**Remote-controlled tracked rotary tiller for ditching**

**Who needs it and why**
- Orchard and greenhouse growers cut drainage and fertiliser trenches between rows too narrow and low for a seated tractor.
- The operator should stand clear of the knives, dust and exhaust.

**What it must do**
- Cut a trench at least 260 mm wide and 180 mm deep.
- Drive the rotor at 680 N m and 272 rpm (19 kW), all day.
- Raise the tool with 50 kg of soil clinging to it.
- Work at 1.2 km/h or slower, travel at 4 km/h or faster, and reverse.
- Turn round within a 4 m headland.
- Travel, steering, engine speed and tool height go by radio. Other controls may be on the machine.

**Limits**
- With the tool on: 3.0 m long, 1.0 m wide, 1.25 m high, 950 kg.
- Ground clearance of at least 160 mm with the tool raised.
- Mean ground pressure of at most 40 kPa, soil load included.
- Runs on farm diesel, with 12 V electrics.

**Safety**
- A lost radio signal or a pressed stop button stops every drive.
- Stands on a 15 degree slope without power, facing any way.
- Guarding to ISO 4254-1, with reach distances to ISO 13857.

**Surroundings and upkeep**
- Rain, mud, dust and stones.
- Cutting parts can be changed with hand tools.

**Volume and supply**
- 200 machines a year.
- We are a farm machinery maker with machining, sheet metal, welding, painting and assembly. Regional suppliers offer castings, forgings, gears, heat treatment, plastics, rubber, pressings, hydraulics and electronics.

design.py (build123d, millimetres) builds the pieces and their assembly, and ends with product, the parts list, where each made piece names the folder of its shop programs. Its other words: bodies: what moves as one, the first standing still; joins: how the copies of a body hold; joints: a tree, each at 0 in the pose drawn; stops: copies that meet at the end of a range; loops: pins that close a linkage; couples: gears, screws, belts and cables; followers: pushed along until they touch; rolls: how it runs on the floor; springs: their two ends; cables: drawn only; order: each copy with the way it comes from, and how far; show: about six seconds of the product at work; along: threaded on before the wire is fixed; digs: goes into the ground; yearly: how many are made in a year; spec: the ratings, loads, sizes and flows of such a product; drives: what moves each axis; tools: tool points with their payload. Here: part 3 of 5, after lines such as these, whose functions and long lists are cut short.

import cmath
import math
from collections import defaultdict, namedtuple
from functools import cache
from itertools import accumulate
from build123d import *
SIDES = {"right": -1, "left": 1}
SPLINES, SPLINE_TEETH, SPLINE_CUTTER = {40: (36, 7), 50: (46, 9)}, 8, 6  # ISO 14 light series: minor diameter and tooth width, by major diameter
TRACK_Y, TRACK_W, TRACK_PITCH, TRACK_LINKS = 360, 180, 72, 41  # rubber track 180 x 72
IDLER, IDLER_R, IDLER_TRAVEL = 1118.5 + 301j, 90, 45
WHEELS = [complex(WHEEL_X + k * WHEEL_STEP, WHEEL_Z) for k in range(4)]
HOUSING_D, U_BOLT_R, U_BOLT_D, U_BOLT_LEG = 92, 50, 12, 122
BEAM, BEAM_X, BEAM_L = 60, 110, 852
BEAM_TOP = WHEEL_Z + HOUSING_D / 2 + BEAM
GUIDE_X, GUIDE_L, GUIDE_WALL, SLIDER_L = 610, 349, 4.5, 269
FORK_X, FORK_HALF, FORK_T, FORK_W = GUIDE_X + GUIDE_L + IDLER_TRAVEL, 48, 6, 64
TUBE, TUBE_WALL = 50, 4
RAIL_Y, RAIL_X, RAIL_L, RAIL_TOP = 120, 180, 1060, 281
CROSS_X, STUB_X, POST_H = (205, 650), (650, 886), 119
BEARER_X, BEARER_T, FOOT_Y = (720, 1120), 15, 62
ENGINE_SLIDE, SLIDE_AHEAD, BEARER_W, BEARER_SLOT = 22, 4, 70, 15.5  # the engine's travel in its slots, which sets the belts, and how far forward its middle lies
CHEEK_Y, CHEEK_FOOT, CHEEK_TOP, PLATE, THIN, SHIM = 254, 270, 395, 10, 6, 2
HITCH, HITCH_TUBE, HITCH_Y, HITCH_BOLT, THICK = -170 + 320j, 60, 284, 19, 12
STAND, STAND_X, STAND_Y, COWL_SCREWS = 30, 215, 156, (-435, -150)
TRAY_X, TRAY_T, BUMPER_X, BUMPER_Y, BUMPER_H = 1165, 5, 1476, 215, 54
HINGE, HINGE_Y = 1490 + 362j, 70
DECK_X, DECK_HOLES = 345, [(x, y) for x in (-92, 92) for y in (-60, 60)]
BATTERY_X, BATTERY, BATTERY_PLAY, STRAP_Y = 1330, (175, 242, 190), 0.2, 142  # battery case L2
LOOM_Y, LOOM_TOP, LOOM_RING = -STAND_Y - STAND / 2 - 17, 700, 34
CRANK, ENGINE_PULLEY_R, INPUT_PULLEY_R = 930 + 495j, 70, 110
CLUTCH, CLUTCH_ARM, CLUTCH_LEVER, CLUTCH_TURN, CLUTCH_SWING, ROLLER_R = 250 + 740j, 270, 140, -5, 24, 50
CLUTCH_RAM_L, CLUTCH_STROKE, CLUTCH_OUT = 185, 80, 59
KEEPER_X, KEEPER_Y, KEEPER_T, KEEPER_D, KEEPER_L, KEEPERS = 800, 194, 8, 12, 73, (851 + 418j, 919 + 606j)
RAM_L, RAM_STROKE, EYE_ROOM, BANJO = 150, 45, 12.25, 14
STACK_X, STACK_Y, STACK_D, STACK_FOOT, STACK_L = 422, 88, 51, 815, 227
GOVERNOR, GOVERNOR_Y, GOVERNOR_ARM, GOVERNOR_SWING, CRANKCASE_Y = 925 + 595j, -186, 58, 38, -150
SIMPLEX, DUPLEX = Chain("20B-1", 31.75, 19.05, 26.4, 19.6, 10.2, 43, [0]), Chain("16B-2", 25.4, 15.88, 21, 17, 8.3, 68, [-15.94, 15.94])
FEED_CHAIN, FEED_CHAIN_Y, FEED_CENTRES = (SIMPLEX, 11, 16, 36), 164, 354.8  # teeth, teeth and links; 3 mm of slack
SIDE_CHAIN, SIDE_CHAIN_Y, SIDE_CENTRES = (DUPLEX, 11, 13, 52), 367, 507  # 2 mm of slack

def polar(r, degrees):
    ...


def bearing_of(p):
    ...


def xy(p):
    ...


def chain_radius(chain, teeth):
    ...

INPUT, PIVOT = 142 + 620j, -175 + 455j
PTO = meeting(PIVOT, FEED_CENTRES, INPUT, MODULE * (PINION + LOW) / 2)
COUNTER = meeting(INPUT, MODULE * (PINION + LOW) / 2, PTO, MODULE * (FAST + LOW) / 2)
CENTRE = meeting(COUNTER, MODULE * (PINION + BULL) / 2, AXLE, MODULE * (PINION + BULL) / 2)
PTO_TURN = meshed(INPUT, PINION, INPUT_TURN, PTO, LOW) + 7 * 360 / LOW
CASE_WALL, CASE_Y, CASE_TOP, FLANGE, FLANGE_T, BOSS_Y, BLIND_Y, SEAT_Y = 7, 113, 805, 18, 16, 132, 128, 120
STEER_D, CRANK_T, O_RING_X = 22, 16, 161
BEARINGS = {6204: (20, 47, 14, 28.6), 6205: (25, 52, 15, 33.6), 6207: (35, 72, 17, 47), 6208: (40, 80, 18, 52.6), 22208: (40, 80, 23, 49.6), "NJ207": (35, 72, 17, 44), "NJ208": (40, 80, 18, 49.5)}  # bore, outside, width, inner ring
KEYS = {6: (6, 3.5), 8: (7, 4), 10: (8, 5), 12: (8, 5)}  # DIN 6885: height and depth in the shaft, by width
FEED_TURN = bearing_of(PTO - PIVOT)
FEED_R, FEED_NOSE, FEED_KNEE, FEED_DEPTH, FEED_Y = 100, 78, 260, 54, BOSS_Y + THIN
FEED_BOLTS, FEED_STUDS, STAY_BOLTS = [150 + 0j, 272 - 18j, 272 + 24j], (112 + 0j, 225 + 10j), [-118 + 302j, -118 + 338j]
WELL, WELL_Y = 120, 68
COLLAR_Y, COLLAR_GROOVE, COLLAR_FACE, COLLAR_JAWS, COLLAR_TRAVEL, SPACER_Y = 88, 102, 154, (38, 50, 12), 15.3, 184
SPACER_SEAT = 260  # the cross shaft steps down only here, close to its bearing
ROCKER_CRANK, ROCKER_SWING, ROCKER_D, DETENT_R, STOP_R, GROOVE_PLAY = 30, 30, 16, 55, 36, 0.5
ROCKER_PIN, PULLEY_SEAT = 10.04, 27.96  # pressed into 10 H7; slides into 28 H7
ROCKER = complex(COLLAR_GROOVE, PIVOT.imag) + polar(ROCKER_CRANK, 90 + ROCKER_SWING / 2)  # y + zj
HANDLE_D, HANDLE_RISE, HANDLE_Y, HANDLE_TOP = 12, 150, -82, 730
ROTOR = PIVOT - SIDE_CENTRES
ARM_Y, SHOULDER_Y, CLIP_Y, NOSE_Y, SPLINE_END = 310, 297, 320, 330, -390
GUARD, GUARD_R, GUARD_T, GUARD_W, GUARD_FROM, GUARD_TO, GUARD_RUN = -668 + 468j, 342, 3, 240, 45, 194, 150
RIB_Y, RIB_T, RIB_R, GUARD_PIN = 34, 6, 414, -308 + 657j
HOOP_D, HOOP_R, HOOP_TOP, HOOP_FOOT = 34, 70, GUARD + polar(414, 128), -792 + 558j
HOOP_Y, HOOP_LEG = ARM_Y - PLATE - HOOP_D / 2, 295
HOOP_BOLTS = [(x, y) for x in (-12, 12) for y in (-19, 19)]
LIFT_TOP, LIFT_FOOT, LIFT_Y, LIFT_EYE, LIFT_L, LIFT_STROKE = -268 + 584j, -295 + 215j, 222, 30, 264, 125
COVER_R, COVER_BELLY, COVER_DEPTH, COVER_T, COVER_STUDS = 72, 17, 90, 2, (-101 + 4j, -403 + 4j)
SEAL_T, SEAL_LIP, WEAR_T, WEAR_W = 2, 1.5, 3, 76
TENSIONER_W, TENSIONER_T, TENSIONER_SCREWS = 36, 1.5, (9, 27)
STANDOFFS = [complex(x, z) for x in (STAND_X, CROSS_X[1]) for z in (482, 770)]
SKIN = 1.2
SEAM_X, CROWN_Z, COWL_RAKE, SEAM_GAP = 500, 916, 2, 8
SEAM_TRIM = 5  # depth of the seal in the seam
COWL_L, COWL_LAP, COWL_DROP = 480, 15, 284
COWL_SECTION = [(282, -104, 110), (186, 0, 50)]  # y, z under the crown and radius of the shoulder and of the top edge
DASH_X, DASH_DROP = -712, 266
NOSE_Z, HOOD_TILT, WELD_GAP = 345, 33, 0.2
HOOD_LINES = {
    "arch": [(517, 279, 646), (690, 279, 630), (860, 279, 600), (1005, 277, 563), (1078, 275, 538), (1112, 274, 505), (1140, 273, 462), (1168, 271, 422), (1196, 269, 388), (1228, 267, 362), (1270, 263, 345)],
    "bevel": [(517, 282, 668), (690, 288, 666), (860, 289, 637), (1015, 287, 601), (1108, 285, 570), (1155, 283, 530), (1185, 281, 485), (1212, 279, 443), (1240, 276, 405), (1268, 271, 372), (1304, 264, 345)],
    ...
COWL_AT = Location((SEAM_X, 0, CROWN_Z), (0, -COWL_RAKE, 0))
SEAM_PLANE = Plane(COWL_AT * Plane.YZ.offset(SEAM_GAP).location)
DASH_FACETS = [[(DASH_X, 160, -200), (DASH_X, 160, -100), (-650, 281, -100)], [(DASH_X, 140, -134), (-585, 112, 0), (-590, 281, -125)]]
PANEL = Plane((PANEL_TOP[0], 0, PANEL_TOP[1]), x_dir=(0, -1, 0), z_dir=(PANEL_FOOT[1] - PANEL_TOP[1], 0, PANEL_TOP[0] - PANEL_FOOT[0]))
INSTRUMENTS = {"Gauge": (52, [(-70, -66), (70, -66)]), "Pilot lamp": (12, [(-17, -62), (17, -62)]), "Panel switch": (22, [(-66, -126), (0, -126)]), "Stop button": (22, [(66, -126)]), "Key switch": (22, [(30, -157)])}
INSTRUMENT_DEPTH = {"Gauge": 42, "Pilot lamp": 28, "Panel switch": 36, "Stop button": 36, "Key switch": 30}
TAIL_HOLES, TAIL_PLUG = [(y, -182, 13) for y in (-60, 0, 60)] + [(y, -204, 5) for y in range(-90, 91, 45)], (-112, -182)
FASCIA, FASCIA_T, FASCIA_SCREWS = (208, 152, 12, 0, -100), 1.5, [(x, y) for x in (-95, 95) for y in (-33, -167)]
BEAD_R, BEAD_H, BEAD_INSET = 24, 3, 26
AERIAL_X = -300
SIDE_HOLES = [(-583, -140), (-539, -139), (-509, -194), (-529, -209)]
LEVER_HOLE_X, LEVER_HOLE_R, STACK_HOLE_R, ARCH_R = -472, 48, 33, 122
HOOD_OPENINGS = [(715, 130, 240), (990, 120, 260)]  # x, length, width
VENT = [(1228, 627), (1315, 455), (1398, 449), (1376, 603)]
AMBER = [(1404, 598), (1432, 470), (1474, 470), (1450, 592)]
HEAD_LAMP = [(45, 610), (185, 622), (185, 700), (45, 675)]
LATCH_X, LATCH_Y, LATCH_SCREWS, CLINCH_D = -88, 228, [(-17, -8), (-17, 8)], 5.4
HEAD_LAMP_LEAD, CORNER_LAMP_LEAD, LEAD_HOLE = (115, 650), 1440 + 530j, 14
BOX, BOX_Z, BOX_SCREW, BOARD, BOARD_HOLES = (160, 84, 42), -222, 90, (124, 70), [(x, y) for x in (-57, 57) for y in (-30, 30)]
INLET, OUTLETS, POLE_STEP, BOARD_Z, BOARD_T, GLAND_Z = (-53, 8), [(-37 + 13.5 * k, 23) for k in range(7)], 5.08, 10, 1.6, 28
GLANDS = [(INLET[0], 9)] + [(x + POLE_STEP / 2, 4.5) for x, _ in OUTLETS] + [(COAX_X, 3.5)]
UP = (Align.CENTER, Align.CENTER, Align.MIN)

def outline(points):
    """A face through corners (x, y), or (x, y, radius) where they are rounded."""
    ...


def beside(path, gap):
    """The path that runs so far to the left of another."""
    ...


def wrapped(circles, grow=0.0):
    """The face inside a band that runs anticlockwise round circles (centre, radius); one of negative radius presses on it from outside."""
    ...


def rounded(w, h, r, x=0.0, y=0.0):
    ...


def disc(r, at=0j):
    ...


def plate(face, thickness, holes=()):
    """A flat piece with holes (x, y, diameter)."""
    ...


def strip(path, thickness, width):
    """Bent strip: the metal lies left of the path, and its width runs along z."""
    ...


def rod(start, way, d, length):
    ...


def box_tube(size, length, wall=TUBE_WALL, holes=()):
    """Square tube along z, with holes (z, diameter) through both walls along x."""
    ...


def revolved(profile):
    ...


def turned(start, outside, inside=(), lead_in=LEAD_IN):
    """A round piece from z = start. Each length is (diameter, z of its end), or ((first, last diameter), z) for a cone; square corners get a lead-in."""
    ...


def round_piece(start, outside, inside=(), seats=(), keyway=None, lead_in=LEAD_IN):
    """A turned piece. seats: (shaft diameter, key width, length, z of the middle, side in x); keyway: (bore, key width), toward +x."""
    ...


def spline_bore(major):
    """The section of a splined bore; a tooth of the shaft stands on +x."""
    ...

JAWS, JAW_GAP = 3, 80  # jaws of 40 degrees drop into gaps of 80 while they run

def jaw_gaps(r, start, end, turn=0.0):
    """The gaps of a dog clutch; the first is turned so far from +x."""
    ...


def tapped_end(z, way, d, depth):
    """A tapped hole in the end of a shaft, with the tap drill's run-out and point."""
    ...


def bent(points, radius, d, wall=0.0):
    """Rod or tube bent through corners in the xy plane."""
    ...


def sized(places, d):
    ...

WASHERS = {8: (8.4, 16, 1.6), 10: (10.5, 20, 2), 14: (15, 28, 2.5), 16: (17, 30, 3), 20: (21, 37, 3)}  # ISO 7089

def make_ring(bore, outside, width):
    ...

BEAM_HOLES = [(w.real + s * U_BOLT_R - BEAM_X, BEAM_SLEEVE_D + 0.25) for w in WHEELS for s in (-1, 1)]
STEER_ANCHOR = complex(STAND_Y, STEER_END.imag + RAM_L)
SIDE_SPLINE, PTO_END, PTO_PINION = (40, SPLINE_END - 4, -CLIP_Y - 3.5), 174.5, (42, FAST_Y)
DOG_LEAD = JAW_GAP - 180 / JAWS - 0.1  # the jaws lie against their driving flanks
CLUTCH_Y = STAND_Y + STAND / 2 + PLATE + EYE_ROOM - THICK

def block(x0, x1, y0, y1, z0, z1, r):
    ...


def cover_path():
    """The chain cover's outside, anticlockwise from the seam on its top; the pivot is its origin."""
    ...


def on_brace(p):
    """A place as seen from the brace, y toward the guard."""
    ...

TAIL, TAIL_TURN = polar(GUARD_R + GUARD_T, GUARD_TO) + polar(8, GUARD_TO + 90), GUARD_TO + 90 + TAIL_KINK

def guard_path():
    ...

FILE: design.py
def make_guard_ear():
    foot = TUBE / 2 + GUARD_T - on_brace(GUARD_PIN)[1]
    return plate(outline([(-34, foot), (34, foot), (12, 16, 14), (-12, 16, 14)]), THIN, [(0, 0, 11)])


def make_guard_bracket():
    (x, y), half = on_brace(GUARD_PIN), TUBE / 2
    return plate(outline([(-half, -10), (-half, half, 8), (17, half), (x + 14, y + 16, 14), (x - 16, y + 16, 14), (-half - 12, -10)]), THIN, [(x, y, 11)])


def make_guard_rib():
    r = GUARD_R + GUARD_T
    with BuildSketch() as face:
        with BuildLine():
            inner = ThreePointArc(*[xy(polar(r, a)) for a in (46, 128, GUARD_TO)])
            outer = ThreePointArc(xy(polar(r + 36, 48)), xy(polar(RIB_R - 2, 128)), xy(polar(r + 32, 191)))
            Line(inner @ 0, outer @ 0)
            Polyline(inner @ 1, xy(TAIL), guard_path()[-1], outer @ 1)
        make_face()
        add(disc(HOOP_D / 2 + 0.1, HOOP_TOP - GUARD), mode=Mode.SUBTRACT)
    return plate(face.sketch, RIB_T)


HOOP_PATH = [(-HOOP_LEG, -HOOP_Y), (0, -HOOP_Y), (0, HOOP_Y), (-HOOP_LEG, HOOP_Y)]


def make_hoop():
    return bent(HOOP_PATH, HOOP_R, HOOP_D, 3)


def make_tube_plug():
    return round_piece(-4, [(HOOP_D - 1, 0), (HOOP_D - 5.4, 14)])


def make_hoop_foot():
    return plate(rounded(64, 66, 8), PLATE, sized(HOOP_BOLTS, 10))


def cover_rim(path, depth):
    with BuildPart() as part:
        add(strip(path, COVER_T, depth - SEAL_T))
    return part.part


def edge_seal(path):
    """U section on a rim's edge; the cover's bolts squeeze its base by 0.4."""
    band = lambda outer, inner: outline(beside(path, outer)[1:-1]) - outline(beside(path, inner)[1:-1])
    with BuildPart() as part:
        extrude(band(-SEAL_LIP, COVER_T + SEAL_LIP), amount=7, dir=(0, 0, 1))
        extrude(Plane.XY.offset(SEAL_T + 0.4) * band(0, COVER_T), amount=7, dir=(0, 0, 1), mode=Mode.SUBTRACT)
    return part.part


def make_cover_rim():
    return cover_rim(cover_path(), COVER_DEPTH)


def make_cover_face():
    return plate(outline(cover_path()[1:-1]), COVER_T, sized(COVER_STUDS, 11))


def wear_path():
    _, top, knee, *_ = beside(cover_path(), -WEAR_T)
    run = knee[2] * math.tan(math.radians(45 - COVER_BELLY / 2)) + 7
    return [(top[0] + top[2] + 7, top[1]), top, knee, xy(complex(*knee[:2]) + polar(run, -COVER_BELLY))]


def make_wear_strip():
    with BuildPart() as part:
        add(strip(wear_path(), WEAR_T, WEAR_W))
    return part.part


def stud(length, screwed=True):
    """It screws in, or has a spigot and is welded."""
    with BuildPart() as part:
        add(turned(-PLATE, [(10, -2.5), (7.8, 0), (20, length)]) if screwed else turned(1 - THIN, [(12, 0), (20, length)]))
        add(tapped_end(length, -1, 10, 20), mode=Mode.SUBTRACT)
    return part.part


def make_cover_stud():
    return stud(COVER_DEPTH)


THROTTLE_POST = CRANKCASE_Y - GOVERNOR_Y + PLATE


def make_throttle_post():
    return stud(THROTTLE_POST)


SIDE_BLOCK, FEED_BLOCK = SIDE_CHAIN_Y + TENSIONER_W / 2 - ARM_Y - PLATE, FEED_CHAIN_Y + TENSIONER_W / 2 - FEED_Y


def make_tensioner_block(length):
    with BuildPart() as part:
        with Locations((0, -6, 0)):
            Box(22, 12, length, align=UP)
        add([rod((0, 0, length - z), (0, -1, 0), 6, 12) for z in TENSIONER_SCREWS], mode=Mode.SUBTRACT)
    return part.part


TENSIONER_PATH = [(-175, 8), (-110, 20.55, 100), (-22, 0, 20), (11, 0)]


def make_tensioner_blade():
    with BuildPart() as part:
        add(strip(TENSIONER_PATH, TENSIONER_T, TENSIONER_W))
        add([rod((0, -1, z), (0, 1, 0), 6.6, 4) for z in TENSIONER_SCREWS], mode=Mode.SUBTRACT)
    return part.part


def chain_pins(driver, driven, drive, turn):
    """Where the pins lie, clockwise, when a gap of the driving sprocket is turned so far; and how far the other sprocket is turned. The tensioner bows the slack run inward."""
    chain, small, large, links = drive
    r1, r2 = chain_radius(chain, small), chain_radius(chain, large)
    slant, way = math.degrees(math.asin((r1 - r2) / abs(driven - driver))), bearing_of(driven - driver)
    leave, back = way + 90 - slant, way - 90 + slant
    run, wrap = abs(driven - driver) * math.cos(math.radians(slant)) / chain.pitch, large * (0.5 - slant / 180)
    slack = links - run - wrap - small * (0.5 + slant / 180)
    bow = 2 * chain.pitch / math.pi * math.sqrt(run * (slack - run))
    first, pins = (leave - turn) * small / 360 % 1, []
    for s in (first + k for k in range(links)):
        if s < slack:
            pins.append(driver + polar(r1 - bow * math.sin(math.pi * s / slack) ** 2, leave) + polar(s / slack * run * chain.pitch, leave - 90))
        elif s < slack + wrap:
            pins.append(driven + polar(r2, leave - (s - slack) * 360 / large))
        elif s < slack + wrap + run:
            pins.append(driven + polar(r2, back) + polar((s - slack - wrap) * chain.pitch, back - 90))
        else:
            pins.append(driver + polar(r1, back - (s - slack - wrap - run) * 360 / small))
    return pins, leave - (first - slack) * 360 / large


FEED_PINS, CROSS_TURN = chain_pins(PTO, PIVOT, FEED_CHAIN, PTO_TURN)
SIDE_PINS, ROTOR_TURN = chain_pins(PIVOT, ROTOR, SIDE_CHAIN, CROSS_TURN)


def make_chain(chain, pins):
    with BuildSketch() as plates:
        add([wrapped([(a, chain.height / 2 - 2), (b, chain.height / 2 - 2)]) for a, b in zip(pins, pins[1:] + pins[:1])] + [disc(chain.height / 2, p) for p in pins])
    flanks = [row + s * chain.inner / 2 for row in chain.rows for s in (-1, 1)]
    faces = [flanks[0] - 7.5, *flanks, flanks[-1] + 7.5]
    with BuildPart() as part:
        for start, end in zip(faces[::2], faces[1::2]):
            extrude(Plane.XY.offset(start) * plates.sketch, amount=end - start, dir=(0, 0, 1))
        with Locations(*map(xy, pins)):
            add(turned(-chain.width / 2, [(chain.pin, flanks[0] - 0.5), (chain.roller, flanks[-1] + 0.5), (chain.pin, chain.width / 2)], lead_in=0))
    return part.part


def sprocket_face(chain, teeth):
    """A gap lies on +x."""
    r = chain_radius(chain, teeth)
    with BuildSketch() as face:
        Circle(r + 0.24 * chain.pitch)
        with PolarLocations(0, teeth):
            add(wrapped([(r + 0j, chain.roller / 2 + 0.18), (r + 0.55 * chain.pitch + 0j, 0.63 * chain.pitch)]), mode=Mode.SUBTRACT)
    return face.sketch.face()


PTO_HUB, SIDE_HUB = (134 - FEED_CHAIN_Y, PTO_END - FEED_CHAIN_Y), (SIDE_CHAIN_Y + SPLINE_END - 1, SIDE_CHAIN_Y - CLIP_Y)


def make_chain_sprocket(chain, teeth, start, end):
    """Its splined hub runs from start to end, measured from the middle of the chain."""
    with BuildPart() as part:
        add(turned(start, [(60, end - 3), (49, end)]))
        for row in chain.rows:
            extrude(Plane.XY.offset(row) * sprocket_face(chain, teeth), amount=chain.inner / 2 - 0.6, both=True)
        extrude(spline_bore(40), amount=60, both=True, mode=Mode.SUBTRACT)
        add(rod((0, 0, end), (0, 0, -1), 40, 4), mode=Mode.SUBTRACT)
    return part.part


# ================================================================ Feed case and rotor clutch
# Both chain cases are packed with grease NLGI 0. The feed plate also stays the gearbox against the chain's pull
FEED_TOP = (FEED_R + FEED_NOSE) / 2 + 0.5
FEED_SLOPE = (FEED_R - FEED_NOSE) / FEED_CENTRES


def feed_path():
    """The cover's outside, anticlockwise from the seam on its top."""
    top = lambda x: (x, FEED_TOP + (FEED_CENTRES / 2 - x) * FEED_SLOPE)
    nose = FEED_CENTRES + FEED_NOSE
    return [top(179.8), (*top(-FEED_R), FEED_R - 2), (-FEED_R, -FEED_R, FEED_R - 2), (FEED_KNEE, -FEED_R, 200), (nose, -60, FEED_NOSE - 3), (*top(nose), FEED_NOSE - 3), top(180.2)]

def make_feed_plate():
    stay = [(p - PIVOT) / polar(1, FEED_TURN) for p in (*STAY_BOLTS, -100 + 420j)]
    with BuildSketch() as face:
        add([outline(beside(feed_path(), -3)[1:-1]), wrapped([(stay[0], 18), (stay[2], 38)])])
        add(rounded(WELL - 12, WELL - 12, 5).rotate(Axis.Z, -FEED_TURN), mode=Mode.SUBTRACT)
    return plate(face.sketch, THIN, [(FEED_CENTRES, 0, 64)] + sized(FEED_BOLTS + stay[:2], 13) + sized(FEED_STUDS, 12.2))


def make_feed_rim():
    return cover_rim(feed_path(), FEED_DEPTH)


def make_feed_face():
    return plate(outline(feed_path()[1:-1]), COVER_T, [(0, 0, 54)] + sized(FEED_STUDS, 11))


def make_feed_stud():
    return stud(FEED_DEPTH, screwed=False)


ROCKER_HOLE = (-WELL / 2, PIVOT.imag - ROCKER.imag, ROCKER.real - WELL_Y)


def make_clutch_well():
    with BuildPart() as part:
        add(box_tube(WELL, BOSS_Y - WELL_Y, TRAY_T))
        add(rod(ROCKER_HOLE, (1, 0, 0), ROCKER_D + 1, TRAY_T), mode=Mode.SUBTRACT)
    return part.part


def make_well_end():
    return plate(rounded(WELL - 4, WELL - 4, 8), THIN, [(0, 0, 54)])


CROSS_SPROCKET_T, BUSH_D = 18, 53


def make_cross_sprocket():
    """It runs free on its bush until the collar's jaws enter its three windows."""
    inner, outer, _ = COLLAR_JAWS
    with BuildPart() as part:
        add(plate(sprocket_face(SIMPLEX, FEED_CHAIN[2]), CROSS_SPROCKET_T, [(0, 0, BUSH_D)]))
        add([gap & turned(0, [(2 * outer + 4, CROSS_SPROCKET_T)], [(2 * inner - 4, CROSS_SPROCKET_T)], 0) for gap in jaw_gaps(outer, 0, CROSS_SPROCKET_T, DOG_LEAD)], mode=Mode.SUBTRACT)
    return part.part


def make_sprocket_bush():
    """Bored 0.03 over size, as the bore closes when it is pressed in."""
    return round_piece(COLLAR_FACE + 0.1, [(BUSH_D + 0.06, FEED_CHAIN_Y + CROSS_SPROCKET_T / 2), (60, SPACER_Y - 0.2)], [(45.03, SPACER_Y - 0.2)])


def make_dog_collar():
    inner, outer, height = COLLAR_JAWS
    with BuildPart() as part:
        add(turned(COLLAR_Y, [(76, COLLAR_GROOVE - 5 - GROOVE_PLAY), (58, COLLAR_GROOVE + 5 + GROOVE_PLAY), (76, COLLAR_FACE - 12), (2 * outer, COLLAR_FACE + height)], [(SPLINES[50][0], COLLAR_FACE), (2 * inner, COLLAR_FACE + height)]))
        extrude(spline_bore(50), amount=COLLAR_FACE, dir=(0, 0, 1), mode=Mode.SUBTRACT)
        add(jaw_gaps(outer, COLLAR_FACE, COLLAR_FACE + height, 180 / JAWS), mode=Mode.SUBTRACT)
    return part.part


def make_cross_spacer():
    return round_piece(SPACER_Y, [(50, 300)], [(45.05, SPACER_SEAT), (40.05, 300)], lead_in=0.3)


WELL_X = PIVOT.real - WELL / 2
CRANK_X, QUADRANT_X = WELL_X + TRAY_T + 0.2, WELL_X - CRANK_T - 0.2  # their faces toward the well's wall


def make_rocker_block():
    return plate(outline([(-18, -18, 6), (DETENT_R + 14, -14, 12), (DETENT_R + 14, 14, 12), (-18, 18, 6)]), CRANK_T, [(0, 0, ROCKER_D), (STOP_R, 0, 10), (DETENT_R, 0, 12)])


def make_rocker_shaft():
    with BuildPart() as part:
        add(turned(QUADRANT_X - PLATE, [(ROCKER_D - 0.05, CRANK_X + THICK)]))
        add(rod((0, -10, QUADRANT_X - PLATE / 2), (0, 1, 0), 5, 20), mode=Mode.SUBTRACT)
    return part.part


def make_rocker_pin():
    return round_piece(0, [(ROCKER_PIN, 24)])


def make_rocker_crank():
    return plate(wrapped([(0j, 16), (ROCKER_CRANK + 0j, 12)]), THICK, [(0, 0, ROCKER_D + 0.1), (ROCKER_CRANK, 0, 10)])


def make_rocker_quadrant():
    """The detent's ball drops into one hole with the rotor in, and into the other with it out; a pin in the slot ends the swing."""
    with BuildSketch() as face:
        add(outline([(-16, 16, 15), (-16, -16, 15), (5, -16, 2), (5, -36, 10), (22, -61, 10), (44, -54, 20), (66, -10, 10), (95, -10, 8), (95, 10, 8), (16, 16, 20)]))
        SlotArc(Edge.make_three_point_arc(*[xy(polar(STOP_R, 90 - HANDLE_RISE + ROCKER_SWING * k / 2)) for k in range(3)]), 10.2, mode=Mode.SUBTRACT)
    with BuildPart() as part:
        add(plate(face.sketch, PLATE, [(0, 0, ROCKER_D)] + sized([polar(DETENT_R, 90 - HANDLE_RISE + swing) for swing in (0, ROCKER_SWING)], 6)))
        add(rod((0, -20, PLATE / 2), (0, 1, 0), 5, 40), mode=Mode.SUBTRACT)
    return part.part


HANDLE_KNEE = polar((HANDLE_Y - ROCKER.real) / math.cos(math.radians(HANDLE_RISE)), HANDLE_RISE)
HANDLE_PATH = [xy(ROCKER + polar(52, HANDLE_RISE)), xy(ROCKER + HANDLE_KNEE), (HANDLE_Y, HANDLE_TOP)]


def make_rotor_lever():
    return bent(HANDLE_PATH, 30, HANDLE_D)


def make_lever_grip():
    with BuildPart() as part:
        add(revolved([(HANDLE_D / 2 - 0.3, 0), (HANDLE_D / 2 - 0.3, -58), (9, -58), (11, -20, 100), (10, 4, 6), (0, 4), (0, 0)]))
    return part.part


# ================================================================ Hood and cowl
def station(line, t):
    """The point at t (0 to 10) of a smooth curve through a character line's stations."""
    p = [Vector(q) for q in HOOD_LINES[line]]
    p[0] = p[0].project_to_plane(SEAM_PLANE)
    p = [p[0] * 2 - p[1], *p, p[-1] * 2 - p[-2]]
    k = min(int(t), len(p) - 4)
    (a, b, c, d), u = p[k:k + 4], t - k
    return b + ((c - a) * u + (a * 2 - b * 5 + c * 4 - d) * u ** 2 + (b * 3 - a - c * 3 + d) * u ** 3) / 2


def blended(corners, shares):
    """Points along a row of corners, each blended over its shares of the two sides."""
    out = [corners[0]]
    for a, b, c, (before, after) in zip(corners, corners[1:], corners[2:], shares):
        start, end = b + (a - b) * before, b + (c - b) * after
        out += [(out[-1] + start) / 2, start, (start + b * 2 + end) / 4, end]
    return [*out, (out[-1] + corners[-1]) / 2, corners[-1]]


@cache
def hood_panel(top, outer=0.0, inner=SKIN):
    """The top or the left side of the hood, lofted between two depths under its outer face."""
    rows = []
    for t in (k / 3 for k in range(31)):
        if top:
            half = [station(line, t) for line in ("seam", "brow", "crown")]
            half[0] -= Vector(0, WELD_GAP, 0)
            rows.append(blended(half + [Vector(p.X, -p.Y, p.Z) for p in half[1::-1]], [(0.4, 0.2), (0.5, 0.5), (0.2, 0.4)]))
        else:
            rows.append(blended([station(line, t) for line in list(HOOD_LINES)[:6]], [(0.3, 0.15), (0.15, 0.33), (0.33, 0.2), (0.45, 0.6)]))
    runs = [0, *accumulate(sum((row[j + 1] - row[j]).length for row in rows) for j in range(len(rows[0]) - 1))]
    runs = [r / runs[-1] for r in runs]
    ribs = [Edge.make_spline(row, parameters=runs) for row in rows]
    wires = []
    for i, row in enumerate(rows):
        before, after = rows[max(i - 1, 0)], rows[min(i + 1, len(rows) - 1)]
        inward = [(after[j] - before[j]).cross(ribs[i].tangent_at(p)).normalized() for j, p in enumerate(row)]
        for j in (0, -1):
            square = Vector(inward[j].X, 0, inward[j].Z) if top or j else Vector(0, inward[j].Y, 0)  # welded edges are trimmed along the centre plane, the arch across it
            inward[j] = square / square.length ** 2
        a, b = [[p + n * depth for p, n in zip(row, inward)] for depth in (outer, inner)]
        if i in (0, len(rows) - 1):
            end, ways = Plane.XY.offset(NOSE_Z) if i else SEAM_PLANE, [q - p for p, q in zip(before, after)]
            a, b = [[p + way * ((end.origin - p).dot(end.z_dir) / way.dot(end.z_dir)) for p, way in zip(skin, ways)] for skin in (a, b)]
        wires.append([Wire([Edge.make_spline(skin, parameters=runs)]) for skin in (a, b)])
    faces = [Shell.make_loft(sections).face() for sections in zip(*wires)]
    return Solid(Shell(faces + [Face.make_surface_from_curves(*rim) for rim in zip(*[face.edges() for face in faces])]))


def cowl_section(depth, drop):
    half = [(COWL_SECTION[0][0], -drop - depth), *COWL_SECTION]
    face = outline(half + [(-p[0], *p[1:]) for p in half[::-1]])
    return Face(face.outer_wire().offset_2d(-depth, kind=Kind.INTERSECTION)) if depth else face


def facet(a, b, c):
    return Plane(a, z_dir=(Vector(b) - Vector(a)).cross(Vector(c) - Vector(a)))


@cache
def dash_body(depth, drop=DASH_DROP, front=COWL_LAP):
    """The faceted tail of the cowl, solid, so far under its outer face."""
    facets = [PANEL, Plane((DASH_X, 0, 0), z_dir=(-1, 0, 0))]
    for s in (1, -1):
        facets += [facet(*[(x, s * y, z) for x, y, z in corners[::s]]) for corners in DASH_FACETS]
    with BuildPart() as body:
        extrude(Plane.YZ.offset(front - COWL_L) * cowl_section(depth + SKIN, drop), amount=300, dir=(-1, 0, 0))
        for plane in facets:
            split(bisect_by=plane.offset(-depth), keep=Keep.BOTTOM)
        cut = [f for f in body.faces() if f.normal_at().X < -0.05]
        fillet({e for f in cut for e in f.edges() if e.center().Z > 1 - drop}, 16 - depth)
        for s, plane in zip((1, -1), facets[3::2]):
            foot, top = [Vector(x, s * y, z) for x, y, z in DASH_FACETS[1][:2]]
            way, run, r = (top - foot).normalized(), 0.6 * (top - foot).length, BEAD_R - depth
            start = foot + way * run / 3 + plane.z_dir.cross(way) * s * BEAD_INSET - plane.z_dir * (BEAD_R - BEAD_H)
            add(Plane(start, x_dir=-plane.z_dir, z_dir=way) * Solid.revolve(Plane.XZ * (wrapped([(0j, r), (run * 1j, r)]) & rounded(100, 400, 0, 50)).face(), 360, Axis.Z))  # pressed bead
    return body.part


def on_hood(top, start, way):
    """Where a line from start first meets the hood, and the skin's normal there."""
    return min(hood_panel(top).find_intersection_points(Axis(start, way)), key=lambda hit: (hit[0] - Vector(start)).length)


@cache
def lamp_lead(top, s):
    """Where a lamp's lead comes through the hood, and the skin's normal there."""
    hit = on_hood(True, (2000, *HEAD_LAMP_LEAD), (-1, 0, 0)) if top else on_hood(False, (CORNER_LAMP_LEAD.real, 400, CORNER_LAMP_LEAD.imag), (0, -1, 0))
    return [Vector(v.X, s * v.Y, v.Z) for v in hit]


def inset_corners(corners, r, inset):
    return beside([corners[-1], *[(*p, r) for p in corners], corners[0]], inset)[1:-1]


def side_prism(corners, r, inset=0.0):
    return Solid.extrude(Plane.XZ * outline(inset_corners(corners, r, inset)), (0, 400, 0))


def hood_opening(x, length, width):
    """The corners of an opening in the hood's top, as seen along the press stroke."""
    rear, front = [on_hood(True, (x + s * length / 2, 0, 1000), (0, 0, -1))[0].rotate(Axis.Y, -HOOD_TILT).X for s in (-1, 1)]
    return [(x, s * width / 2, 16) for x, s in ((rear, -1), (front, -1), (front, 1), (rear, 1))]


def make_hood_top():
    """As it lies in the press, the stroke along z."""
    with BuildPart() as part:
        add(hood_panel(True).rotate(Axis.Y, -HOOD_TILT))
        for sizes in HOOD_OPENINGS:
            extrude(outline(hood_opening(*sizes)), amount=2000, mode=Mode.SUBTRACT)
        add([rod(p - normal * 5, normal, LEAD_HOLE, 10).rotate(Axis.Y, -HOOD_TILT) for p, normal in (lamp_lead(True, s) for s in (-1, 1))], mode=Mode.SUBTRACT)
    return part.part


@cache
def make_left_hood_side():
    with BuildPart() as part:
        add(hood_panel(False))
        p, normal = lamp_lead(False, 1)
        add([side_prism(VENT, 14, 9), rod(p - normal * 5, normal, LEAD_HOLE, 10)], mode=Mode.SUBTRACT)
    return part.part


def mirrored(piece):
    with BuildPart() as part:
        add(piece.mirror(Plane.XZ))
    return part.part


def make_right_hood_side():
    return mirrored(make_left_hood_side())


@cache
def make_left_grille():
    with BuildSketch(Plane.XZ) as slots:
        add(outline(beside([VENT[-1], *VENT, VENT[0]], 14)[1:-1]))
        with Locations(*[Location((1330, z), -20) for z in range(440, 640, 14)]):
            Rectangle(300, 7.5, mode=Mode.SUBTRACT)
    with BuildPart() as part:
        add(hood_panel(False, -6, -0.1) & side_prism(VENT, 14))
        extrude([f for f in slots.sketch.faces() if f.area > 100], amount=400, dir=(0, 1, 0), mode=Mode.SUBTRACT)
    return part.part


def make_right_grille():
    return mirrored(make_left_grille())


@cache
def make_left_corner_lamp():
    with BuildPart() as part:
        add(hood_panel(False, -9, -0.1) & side_prism(AMBER, 10))
    return part.part


def make_right_corner_lamp():
    return mirrored(make_left_corner_lamp())


@cache
def make_left_head_lamp():
    with BuildPart() as part:
        add(hood_panel(True, -7, -0.1) & Solid.extrude(Plane.YZ.offset(1400) * outline([(*p, 18) for p in HEAD_LAMP]), (200, 0, 0)))
    return part.part


def make_right_head_lamp():
    return mirrored(make_left_head_lamp())


HOOD_LUG_Y = HINGE_Y + EYE_ROOM - 0.2


def make_hood_lug():
    """Hinge eye and stop, with a rib that spreads their load up the nose."""
    edge = [(on_hood(True, (1400, HOOD_LUG_Y + PLATE, HINGE.imag + z), (1, 0, 0))[0].X - HINGE.real - 0.1, z) for z in range(-16, 300, 21)]
    return plate(outline([(-18, -19, 15), (edge[0][0] - 3, -19), *edge, *[(x - 20, z) for x, z in edge[:4:-2]], (-18, 16, 15)]), PLATE, [(0, 0, 12.2)])


def in_cowl(x, y, z):
    return (COWL_AT.inverse() * Location((x, y, z))).position


COWL_PATH = [(COWL_SECTION[0][0], -COWL_DROP), *COWL_SECTION, *[(-y, z, r) for y, z, r in COWL_SECTION[::-1]], (-COWL_SECTION[0][0], -COWL_DROP)]
COWL_HEM = [(-COWL_L, -DASH_DROP), (-425, -COWL_DROP), (-200, -COWL_DROP), (0, -272)]
COWL_HOLES = [(x, s * STAND_Y, 6.6) for x in COWL_SCREWS for s in (-1, 1)] + [(LEVER_HOLE_X, 0, 2 * LEVER_HOLE_R)]
STACK_SLOT = [complex(in_cowl(STACK_X + SLIDE_AHEAD + s * ENGINE_SLIDE / 2, 0, CROWN_Z).X, STACK_Y) for s in (-1, 1)]  # the stack slides with the engine
ARCH = in_cowl(INPUT.real, 200, INPUT.imag)


def latch_seat(s):
    (side_y, side_z, _), (top_y, _, _) = COWL_SECTION
    return Plane((LATCH_X, s * LATCH_Y, side_z * (LATCH_Y - top_y) / (side_y - top_y)), x_dir=(1, 0, 0), z_dir=(0, -s * side_z, side_y - top_y))


LATCH_HOLES = [latch_seat(s).location * Location(p) for s in SIDES.values() for p in LATCH_SCREWS]
AERIAL_AT = latch_seat(1).location * Location((AERIAL_X - LATCH_X, 0))
SHOULDER_HOLES = [(place, CLINCH_D) for place in LATCH_HOLES] + [(AERIAL_AT, 12.4)]


def make_cowl():
    with BuildPart() as part:
        add(Plane.YZ.offset(-COWL_L) * strip(COWL_PATH, SKIN, COWL_L))
        extrude(Plane.XZ * outline(COWL_HEM + [(0, 10), (-COWL_L, 10)]), amount=300, both=True, mode=Mode.INTERSECT)
        add([rod((x, y, -5), (0, 0, 1), d, 10) for x, y, d in COWL_HOLES] + [rod(ARCH, (0, 1, 0), 2 * ARCH_R, 100)], mode=Mode.SUBTRACT)
        add([place * rod((0, 0, -5), (0, 0, 1), d, 10) for place, d in SHOULDER_HOLES], mode=Mode.SUBTRACT)
        extrude(wrapped([(p, STACK_HOLE_R) for p in STACK_SLOT]), amount=5, both=True, mode=Mode.SUBTRACT)
    return part.part


INSTRUMENT_HOLES = [(*p, d + 0.4) for d, places in INSTRUMENTS.values() for p in places]


def dash_holes():
    """Each as (place, direction, diameter)."""
    holes = [(PANEL.from_local_coords((x, y)), PANEL.z_dir, d) for x, y, d in INSTRUMENT_HOLES + sized(FASCIA_SCREWS, CLINCH_D)]
    holes += [(Vector(DASH_X, y, z), Vector(-1, 0, 0), d) for y, z, d in TAIL_HOLES + [(*TAIL_PLUG, 12.4)] + [(s * BOX_SCREW, BOX_Z, 6.6) for s in (-1, 1)]]
    holes += [(Vector(x, s * (COWL_SECTION[0][0] - SKIN), z), Vector(0, s, 0), 7) for x, z in SIDE_HOLES for s in (-1, 1)]
    return holes + [(Vector(LEVER_HOLE_X, 0, -SKIN), Vector(0, 0, 1), 2 * LEVER_HOLE_R)]


def make_dash():
    with BuildPart() as part:
        add(dash_body(0))
        add(dash_body(SKIN, DASH_DROP + 5, COWL_LAP + 5), mode=Mode.SUBTRACT)
        add([rod(p - way * 8, way, d, 16) for p, way, d in dash_holes()], mode=Mode.SUBTRACT)
    return part.part


def make_fascia():
    return plate(rounded(*FASCIA), FASCIA_T, INSTRUMENT_HOLES + sized(FASCIA_SCREWS, 4.5))


def make_blanking_plug():
    with BuildPart() as part:
        add(revolved([(0, -8), (6, -8), (6, 0), (10, 0), (10, 4, 3), (0, 4)]))
        with Locations((0, 0, 4)):
            Box(24, 2, 3, mode=Mode.SUBTRACT)
    return part.part


def make_aerial():
    with BuildPart() as part:
        add(revolved([(0, -14), (6, -14), (6, 0), (24, 0), (22, 16, 8), (0, 16)]))
    return part.part


def make_radio_module():
    """Its header is soldered into the board; the screening can and the aerial's socket lie on top."""
    with BuildPart() as part:
        add([block(-1.25, 1.25, -8.9, 1.3, -2.5, 0.5, 0.1), block(-2, 26, -11, 3.4, 0, 1.2, 0.2), block(4, 19, -9.5, 2, 1, 3.6, 0.3), rod((23, -3.8, 1), (0, 0, 1), 3, 2.5)])
    return part.part


def make_seam_trim():
    with BuildPart() as part:
        add(Plane.YZ * strip(beside([(p[0], max(p[1], -272), *p[2:]) for p in COWL_PATH], -2), SEAM_TRIM, SEAM_GAP))
    return part.part


def make_latch_base():
    with BuildPart() as part:
        add([block(-24, 60, -15, 15, 0, 2, 0.5), block(-8, 8, -11, 11, 1, 14, 2), rod((0, -15, 9), (0, 1, 0), 5, 30)])
        add([rod(p, (0, 0, 1), 4.5, 2) for p in LATCH_SCREWS], mode=Mode.SUBTRACT)
    return part.part


def make_latch_lever():
    with BuildPart() as part:
        add([block(-6, 75, -14, 14, 4, 18, 2), block(70, 128, -12, 12, 8, 13, 2)])
        add([block(-12, 14, -11.1, 11.1, 0, 22, 0.5), block(10, 68, -11.1, 11.1, 0, 16, 0.5), block(82, 122, -8, 8, 0, 22, 1), rod((0, -15, 9), (0, 1, 0), 5.1, 30)], mode=Mode.SUBTRACT)
    return part.part


def make_latch_catch():
    with BuildPart() as part:
        add([block(-8, 22, -8, 8, 0, 2, 0.5), block(-6, 3.6, -5, 5, 1, 17, 1.5)])
    return part.part


def panel_part(name, bezel, *front):
    """An instrument: threaded body, bezel and what stands on it."""
    return turned(-INSTRUMENT_DEPTH[name], [(INSTRUMENTS[name][0], 0), (bezel, 5), *front], lead_in=1)


def make_gauge():
    with BuildPart() as part:
        add(panel_part("Gauge", 60, (57, 9)))
        add(rod((0, 0, 6), (0, 0, 1), 48, 5), mode=Mode.SUBTRACT)
    return part.part


def make_pilot_lamp():
    with BuildPart() as part:
        add(panel_part("Pilot lamp", 18, ((15, 10), 12)))
    return part.part


def make_panel_switch():
    with BuildPart() as part:
        add([panel_part("Panel switch", 38, (30, 11)), block(-4, 4, -17, 17, 8, 22, 2)])
    return part.part


def make_stop_button():
    with BuildPart() as part:
        add(panel_part("Stop button", 32, (20, 9), (38, 18)))
    return part.part


def make_key_switch():
    with BuildPart() as part:
        add([panel_part("Key switch", 34, (26, 13)), block(-11, 11, -2, 2, 11, 36, 1.5)])
    return part.part


def make_panel_nut(d):
    return make_ring(d, d + 8, 5)


LID_SCREWS, GASKET = [(x, y) for x in (-73, 73) for y in (-35, 35)], 1.5
LID_Z = BOX[2] + 0.8 * GASKET


def make_control_box():
    w, h, depth = BOX
    with BuildPart() as part:
        extrude(rounded(w, h, 6), amount=depth)
        extrude(rounded(2 * BOX_SCREW + 18, 24, 6), amount=9)
        extrude(Plane.XY.offset(3) * rounded(w - 6, h - 6, 3), amount=depth, mode=Mode.SUBTRACT)
        add([rod((*p, 0), (0, 0, 1), 11, depth) for p in LID_SCREWS] + [rod((*p, 0), (0, 0, 1), 7, BOARD_Z) for p in BOARD_HOLES])
        holes = [rod((*p, depth), (0, 0, -1), 4, 12) for p in LID_SCREWS] + [rod((*p, BOARD_Z), (0, 0, -1), 3, 8) for p in BOARD_HOLES]
        add([rod((x, h / 2 - 1, GLAND_Z), (0, 1, 0), bore + 8, 9) for x, bore in GLANDS])
        add(holes + [rod((s * BOX_SCREW, 0, 0), (0, 0, 1), 6, 9) for s in (-1, 1)] + [rod((x, h / 2 - 5, GLAND_Z), (0, 1, 0), bore, 20) for x, bore in GLANDS], mode=Mode.SUBTRACT)
    return part.part


def make_lid_gasket():
    w, h, _ = BOX
    window = rounded(w - 6, h - 6, 3) - [disc(5.5, complex(*p)) for p in LID_SCREWS]
    return plate(rounded(w, h, 6) - window.faces().sort_by(SortBy.AREA)[-1], GASKET, sized(LID_SCREWS, 4.5))


def make_control_lid():
    return plate(rounded(*BOX[:2], 6), 3, sized(LID_SCREWS, 4.5))


def make_board():
    return plate(rounded(*BOARD, 2), BOARD_T, sized(BOARD_HOLES, 3.2))


# ================================================================ Where each copy goes, on which body, and in what order
X, Y, Z = Vector(1, 0, 0), Vector(0, 1, 0), Vector(0, 0, 1)
PLACES, BODY = defaultdict(list), {}
ORDER, JOINS, JOINTS, COUPLES, LOOPS, FOLLOWERS, SPRINGS, STOPS = [], [], [], [], [], [], [], []


def point(p, y=0.0):
    return Vector(p.real, y, p.imag)


def across(p=0j, y=0.0, s=-1, turn=0.0):
    """A place on an axis across the machine; the piece's z points to side s."""
    return Plane(point(p, y), x_dir=point(polar(1, turn)), z_dir=Y * s).location


def upright(p, y, thickness, s, turn=0.0):
    """The place of a plate that is drawn in the side view and stands from y outward on side s."""
    return across(p, y + thickness if s > 0 else -y, -1, turn)


def aimed(origin, z_dir, x_dir=None):
    return Plane(origin, x_dir=x_dir, z_dir=z_dir).location


def axis_of(place):
    return Plane(place).z_dir


def put(steps, name, places, body="frame", way=None, travel=80, weld=(), press=(), **words):
    """Adds one copy, or a list of them, as one step of the order."""
    copies = []
    for place in places if isinstance(places, list) else [places]:
        PLACES[name].append(place)
        copies.append(f"{name}-{len(PLACES[name])}")
        BODY[copies[-1]] = body
        JOINS.extend([copies[-1], other, kind] for kind, others in (("weld", weld), ("press", press)) for other in others)
    steps.append({"put": list(copies), **({"from": way, "travel": travel} if way is not None else {}), **words})
    return copies if isinstance(places, list) else copies[0]


def along_with(steps, name, place, body="frame", **joins):
    """A further part of the unit that the last step put."""
    steps[-1]["put"].append(put([], name, place, body, **joins))
    return steps[-1]["put"][-1]


def put_group(steps, name, group, *moves):
    """Builds a group aside and brings it in; the moves lead from its place outward."""
    steps += [{"group": name, "steps": group}, {"put": ["@" + name], "path": list(moves)}]


def bolts(steps, name, places, body="frame"):
    # Screws without a lock nut or lock washer are set with threadlocker
    return put(steps, name, places, body, axis_of(places[0]), int(name.rpartition("x")[2]) + 2 if "x" in name else 30)


def joint(name, on, at, axis=Y, kind="hinge", **words):
    JOINTS.append({"name": name, "type": kind, "on": on, "moves": name, "at": at, "axis": axis, **words})
    return name


def bearing(steps, size, place, inner_body, housing, way):
    put(steps, f"Bearing {size} outer", place, BODY[housing], way, 45, press=[housing])
    return along_with(steps, f"Bearing {size} inner", place, inner_body)


def shaft_bearing(steps, size, place, shaft, outer_body, way):
    """Pressed on its shaft by the inner ring; the outer ring is a sliding fit, H7."""
    put(steps, f"Bearing {size} inner", place, BODY[shaft], way, 110, press=[shaft])
    along_with(steps, f"Bearing {size} outer", place, outer_body)


def washer_bolts(steps, name, places, body="frame"):
    d = name.rpartition("M")[2].partition("x")[0]
    put(steps, f"Washer M{d}", places, body, axis_of(places[0]), 20)
    bolts(steps, name, [place * Location((0, 0, WASHERS[int(d)][2])) for place in places], body)


def key(steps, shaft_place, seat, body):
    d, width, length, z, side = seat
    place = shaft_place * Rot(0, 0, 90 - 90 * side)
    return put(steps, f"Key {width}x{length}", place * Location((d / 2 - KEYS[width][1], 0, z)), body, Plane(place).x_dir, 10)


def end_bolt(steps, p, y, s, body, washer="End washer"):
    put(steps, washer, across(p, y, s), body, Y * s, 20)
    put(steps, "Lock washer M12", across(p, y + 5 * s, s), body, Y * s, 20)
    bolts(steps, "Bolt M12x25", [across(p, y + 7.5 * s, s)], body)


def cylinder(steps, name, pieces, foot, top, axis, moved, stroke):
    """A cylinder from a pin on the frame to a pin on the body that it moves."""
    way = (top - foot).normalized()
    case = put(steps, pieces[0], aimed(foot, axis, way), joint(f"{name} barrel", "frame", foot, axis, range=[-30, 30]), axis, 40)  # the eye has no stop; the linkage limits its swing
    ram = along_with(steps, pieces[1], aimed(top, axis, way), joint(f"{name} rod", f"{name} barrel", top, way, "slide", range=stroke))
    LOOPS.append({"between": [f"{name} rod", moved], "at": top, "axis": axis})
    return [case, ram]


# ---- The frame, MIG welded
rear_cross = put(ORDER, "Rear cross member", across(complex(CROSS_X[0], RAIL_TOP + TUBE / 2), TRACK_Y - TUBE / 2))
rails = put(ORDER, "Rail", [aimed((RAIL_X, s * RAIL_Y, RAIL_TOP - TUBE / 2), X, Z) for s in SIDES.values()], way=-Z, weld=[rear_cross])
front_cross = put(ORDER, "Front cross member", across(complex(CROSS_X[1], RAIL_TOP + TUBE / 2), TRACK_Y - BEAM / 2), way=Z, weld=rails)
put(ORDER, "Bearer", [Location((x, 0, RAIL_TOP)) for x in BEARER_X], way=Z, weld=rails)
put(ORDER, "Deck", Location((DECK_X, 0, RAIL_TOP)), way=Z, weld=rails)
tray = put(ORDER, "Tray", Location((0, 0, RAIL_TOP)), way=Z, weld=rails)
bumper = put(ORDER, "Bumper", Location((0, 0, RAIL_TOP + TRAY_T)), way=Z, weld=[tray])
put(ORDER, "Battery stop", [Location((BATTERY_X + s * (BATTERY[0] / 2 + BATTERY_PLAY + 8), 0, RAIL_TOP + TRAY_T)) for s in (-1, 1)], way=Z, weld=[tray])
put(ORDER, "Hinge post", [upright(HINGE, HINGE_Y, PLATE, s) for s in SIDES.values()], way=Z, weld=[tray, bumper])
put(ORDER, "Cheek", upright(0j, CHEEK_Y, PLATE, -1), way=-Y, travel=100, weld=[rear_cross, front_cross])
hitch = put(ORDER, "Hitch tube", across(HITCH, HITCH_Y - THICK), way=Y, weld=["Cheek-1"])
put(ORDER, "Cheek", upright(0j, CHEEK_Y, PLATE, 1), way=Y, travel=100, weld=[rear_cross, front_cross, hitch])
beams, guide_ends, sleeves, stands = {}, {}, {}, {}
for s in SIDES.values():
    y = s * TRACK_Y
    post = put(ORDER, "Post", Location((CROSS_X[0], y, BEAM_TOP)), way=Y * s, weld=[rear_cross])
    beams[s] = put(ORDER, "Beam", aimed((BEAM_X, y, BEAM_TOP - BEAM / 2), X, Z), way=-Z, weld=[post])
    put(ORDER, "Beam sleeve", [Location((BEAM_X + x, y, BEAM_TOP - BEAM)) for x, _ in BEAM_HOLES], way=Z, weld=[beams[s]])
    stubs = put(ORDER, "Stub", [Location((x, y, BEAM_TOP)) for x in STUB_X], way=Z, weld=[beams[s]])
    guide = put(ORDER, "Guide tube", aimed((GUIDE_X, y, IDLER.imag), X, Z), way=Z, weld=[*stubs, front_cross])
    guide_ends[s] = put(ORDER, "Guide end", aimed((GUIDE_X, y, IDLER.imag), -X, Z), way=-X, weld=[guide])
for s in SIDES.values():
    put(ORDER, "Hitch end", upright(HITCH, HITCH_Y - THICK, THICK, s), way=Y * s, weld=[hitch])
    stands[s] = put(ORDER, "Stand", Location((STAND_X, s * STAND_Y, RAIL_TOP + TUBE)), way=Z, weld=[rear_cross])
    put(ORDER, "Cowl bar", COWL_AT * Location((0, s * STAND_Y, -SKIN - PLATE)), way=Z, weld=[stands[s]])
    put(ORDER, "Lug", aimed((STAND_X - STAND / 2, s * STAND_Y, STEER_ANCHOR.imag), -X, -Z), way=-X, weld=[stands[s]])
CLUTCH_PIN = CLUTCH + polar(CLUTCH_LEVER, CLUTCH_TURN)
CLUTCH_ANCHOR = complex(STAND_X + STAND / 2 + 50, CLUTCH_PIN.imag - math.sqrt((CLUTCH_RAM_L + CLUTCH_OUT) ** 2 - (CLUTCH_PIN.real - STAND_X - STAND / 2 - 50) ** 2))
put(ORDER, "Clutch boss", across(CLUTCH, STAND_Y, 1), way=X, weld=[stands[1]])
put(ORDER, "Lug", upright(CLUTCH_ANCHOR, CLUTCH_Y - EYE_ROOM - PLATE, PLATE, 1), way=X, weld=[stands[1]])
put(ORDER, "Lift foot", [upright(0j, y, THICK, 1) for y in (LIFT_Y - LIFT_EYE / 2 - THICK, LIFT_Y + LIFT_EYE / 2)], way=-Z, weld=[hitch])
post = put(ORDER, "Post", across(complex(KEEPER_X, RAIL_TOP - TUBE / 2), RAIL_Y + TUBE / 2, 1), way=Z, weld=rails[1:])
put(ORDER, "Keeper plate", upright(0j, KEEPER_Y, KEEPER_T, 1), way=Z, weld=[post])
put(ORDER, "Keeper pin", [across(p, KEEPER_Y, 1) for p in KEEPERS], way=Y, travel=20, weld=["Keeper plate-1"])
post = put(ORDER, "Belt guard post", Location((CROSS_X[1], STAND_Y, RAIL_TOP + TUBE)), way=Z, weld=[front_cross])
for p in STANDOFFS:
    put(ORDER, "Belt guard boss", across(p, STAND_Y + STAND / 2, 1), way=Y, weld=[stands[1] if p.real == STAND_X else post])

put(ORDER, "Stay lug", upright(0j, BOSS_Y - THICK, THICK, 1), way=X, weld=[hitch])
LOOM_RINGS = {stands[-1]: Vector(STAND_X, LOOM_Y, LOOM_TOP), front_cross: Vector(CROSS_X[1], LOOM_Y, RAIL_TOP + TUBE + LOOM_RING / 2), tray: Vector(TRAY_X + 12, LOOM_Y, RAIL_TOP + TRAY_T + LOOM_RING / 2)}
for base, centre in LOOM_RINGS.items():
    put(ORDER, "Loom ring", aimed(centre - X * 8, X, Z), way=-Y if base == stands[-1] else Z, weld=[base])

# ---- Road wheels and idlers
for side, s in SIDES.items():
    y, track = s * TRACK_Y, f"Track-{1 + (s > 0)}"
    for k, centre in enumerate(WHEELS):
        steps, body = [], joint(f"{side} wheel {k + 1}", "frame", point(centre, y))
        housing = put(steps, "Wheel housing", across(centre, y))
        rings = [bearing(steps, 6204, across(centre, y + 11, 1), body, housing, Y)]
        axle = put(steps, "Wheel axle", across(centre, y), body, -Y, 120, press=rings)
        JOINS.append([bearing(steps, 6204, across(centre, y - 11, -1), body, housing, -Y), axle, "press"])
        for end in (-s, s):
            put(steps, "Seal 28x47", across(centre, y + 32 * end, -end), way=Y * end, press=[housing])
            wheel = put(steps, "Road wheel", across(centre, y, end, 25 * k - 75), body, Y * end, press=[axle])
            bolts(steps, "Cap nut", [across(centre, y + 62 * end, end)], body)
        put_group(ORDER, body, steps, -Z * 100)
        put(ORDER, "U-bolt", across(centre, y), way=-Z, travel=200)
        bolts(ORDER, "Nut M12", [Location((centre.real + end * U_BOLT_R, y, BEAM_TOP)) for end in (-1, 1)])
        COUPLES.append({"follows": body, "drive": f"{side} track", "between": [wheel, f"Sprocket-{1 + (s > 0)}"], "belt": track})
    steps, slide = [], joint(f"{side} tensioner", "frame", point(IDLER, y), X, "slide", range=[-IDLER_TRAVEL, 0])  # a new track ends the travel; the screw has 25 mm more for a worn one
    slider = put(steps, "Slider", aimed((FORK_X, y, IDLER.imag), -X, Z), slide)
    back = put(steps, "Fork back", aimed((FORK_X, y, IDLER.imag), X, Z), slide, X, weld=[slider])
    put(steps, "Fork prong", [across(IDLER, y + face) for face in (FORK_T - FORK_HALF, FORK_HALF)], slide, X, weld=[back])
    STOPS.append({"joint": slide, "at": -IDLER_TRAVEL, "between": [back, f"Guide tube-{1 + (s > 0)}"]})
    nut = put(steps, "Slider nut", aimed((FORK_X - SLIDER_L, y, IDLER.imag), -X, Z), slide, -X, weld=[slider])
    turner = joint(f"{side} tension screw", "frame", Vector(GUIDE_X, y, IDLER.imag), X, range=[0, 360 * IDLER_TRAVEL / 2.5])
    screw = put(steps, "Tension screw", aimed((GUIDE_X, y, IDLER.imag), X, Z), turner, -X)
    put_group(ORDER, slide, steps, X * 580)
    bolts(ORDER, "Nut M20", [aimed((GUIDE_X - THICK - 0.1, y, IDLER.imag), -X)], turner)
    ORDER[-1]["travel"] = 172
    COUPLES.append({"follows": slide, "drive": turner, "ratio": -2.5 / 360, "between": [nut, screw]})
    steps, body = [], joint(f"{side} idler", slide, point(IDLER, y))
    idler = put(steps, "Idler", across(IDLER, y), body)
    for end in (-1, 1):
        bearing(steps, 6204, across(IDLER, y + 11 * end, end), slide, idler, Y * end)
        put(steps, "Seal 28x47", across(IDLER, y + 32 * end, -end), body, Y * end, press=[idler])
        put(steps, "Idler collar", across(IDLER, y, end), slide, Y * end)
        if end < 0:
            put(steps, "Idler spacer", across(IDLER, y), slide, Y)
    put_group(ORDER, body, steps, X * 150)
    bolts(ORDER, "Pivot bolt M20x120", [across(IDLER, y - s * FORK_HALF, -s)], slide)
    bolts(ORDER, "Nut M20", [across(IDLER, y + s * FORK_HALF, s)], slide)
    COUPLES.append({"follows": body, "drive": f"{side} track", "between": [idler, f"Sprocket-{1 + (s > 0)}"], "belt": track})

# ---- Gearbox: each half case is fitted out, the gears go into the right one, and the left one closes it
for name, centre in (("engine", CRANK), ("input", INPUT), ("pto", PTO), ("counter", COUNTER), ("centre", CENTRE), ("cross shaft", PIVOT)):
    joint(name, "frame", point(centre))
halves, ROLLER_SEATS = {}, {size: across(centre, SEAT_Y - BEARINGS[size][2], 1) for size, centre in (("NJ207", INPUT), ("NJ208", PTO))}
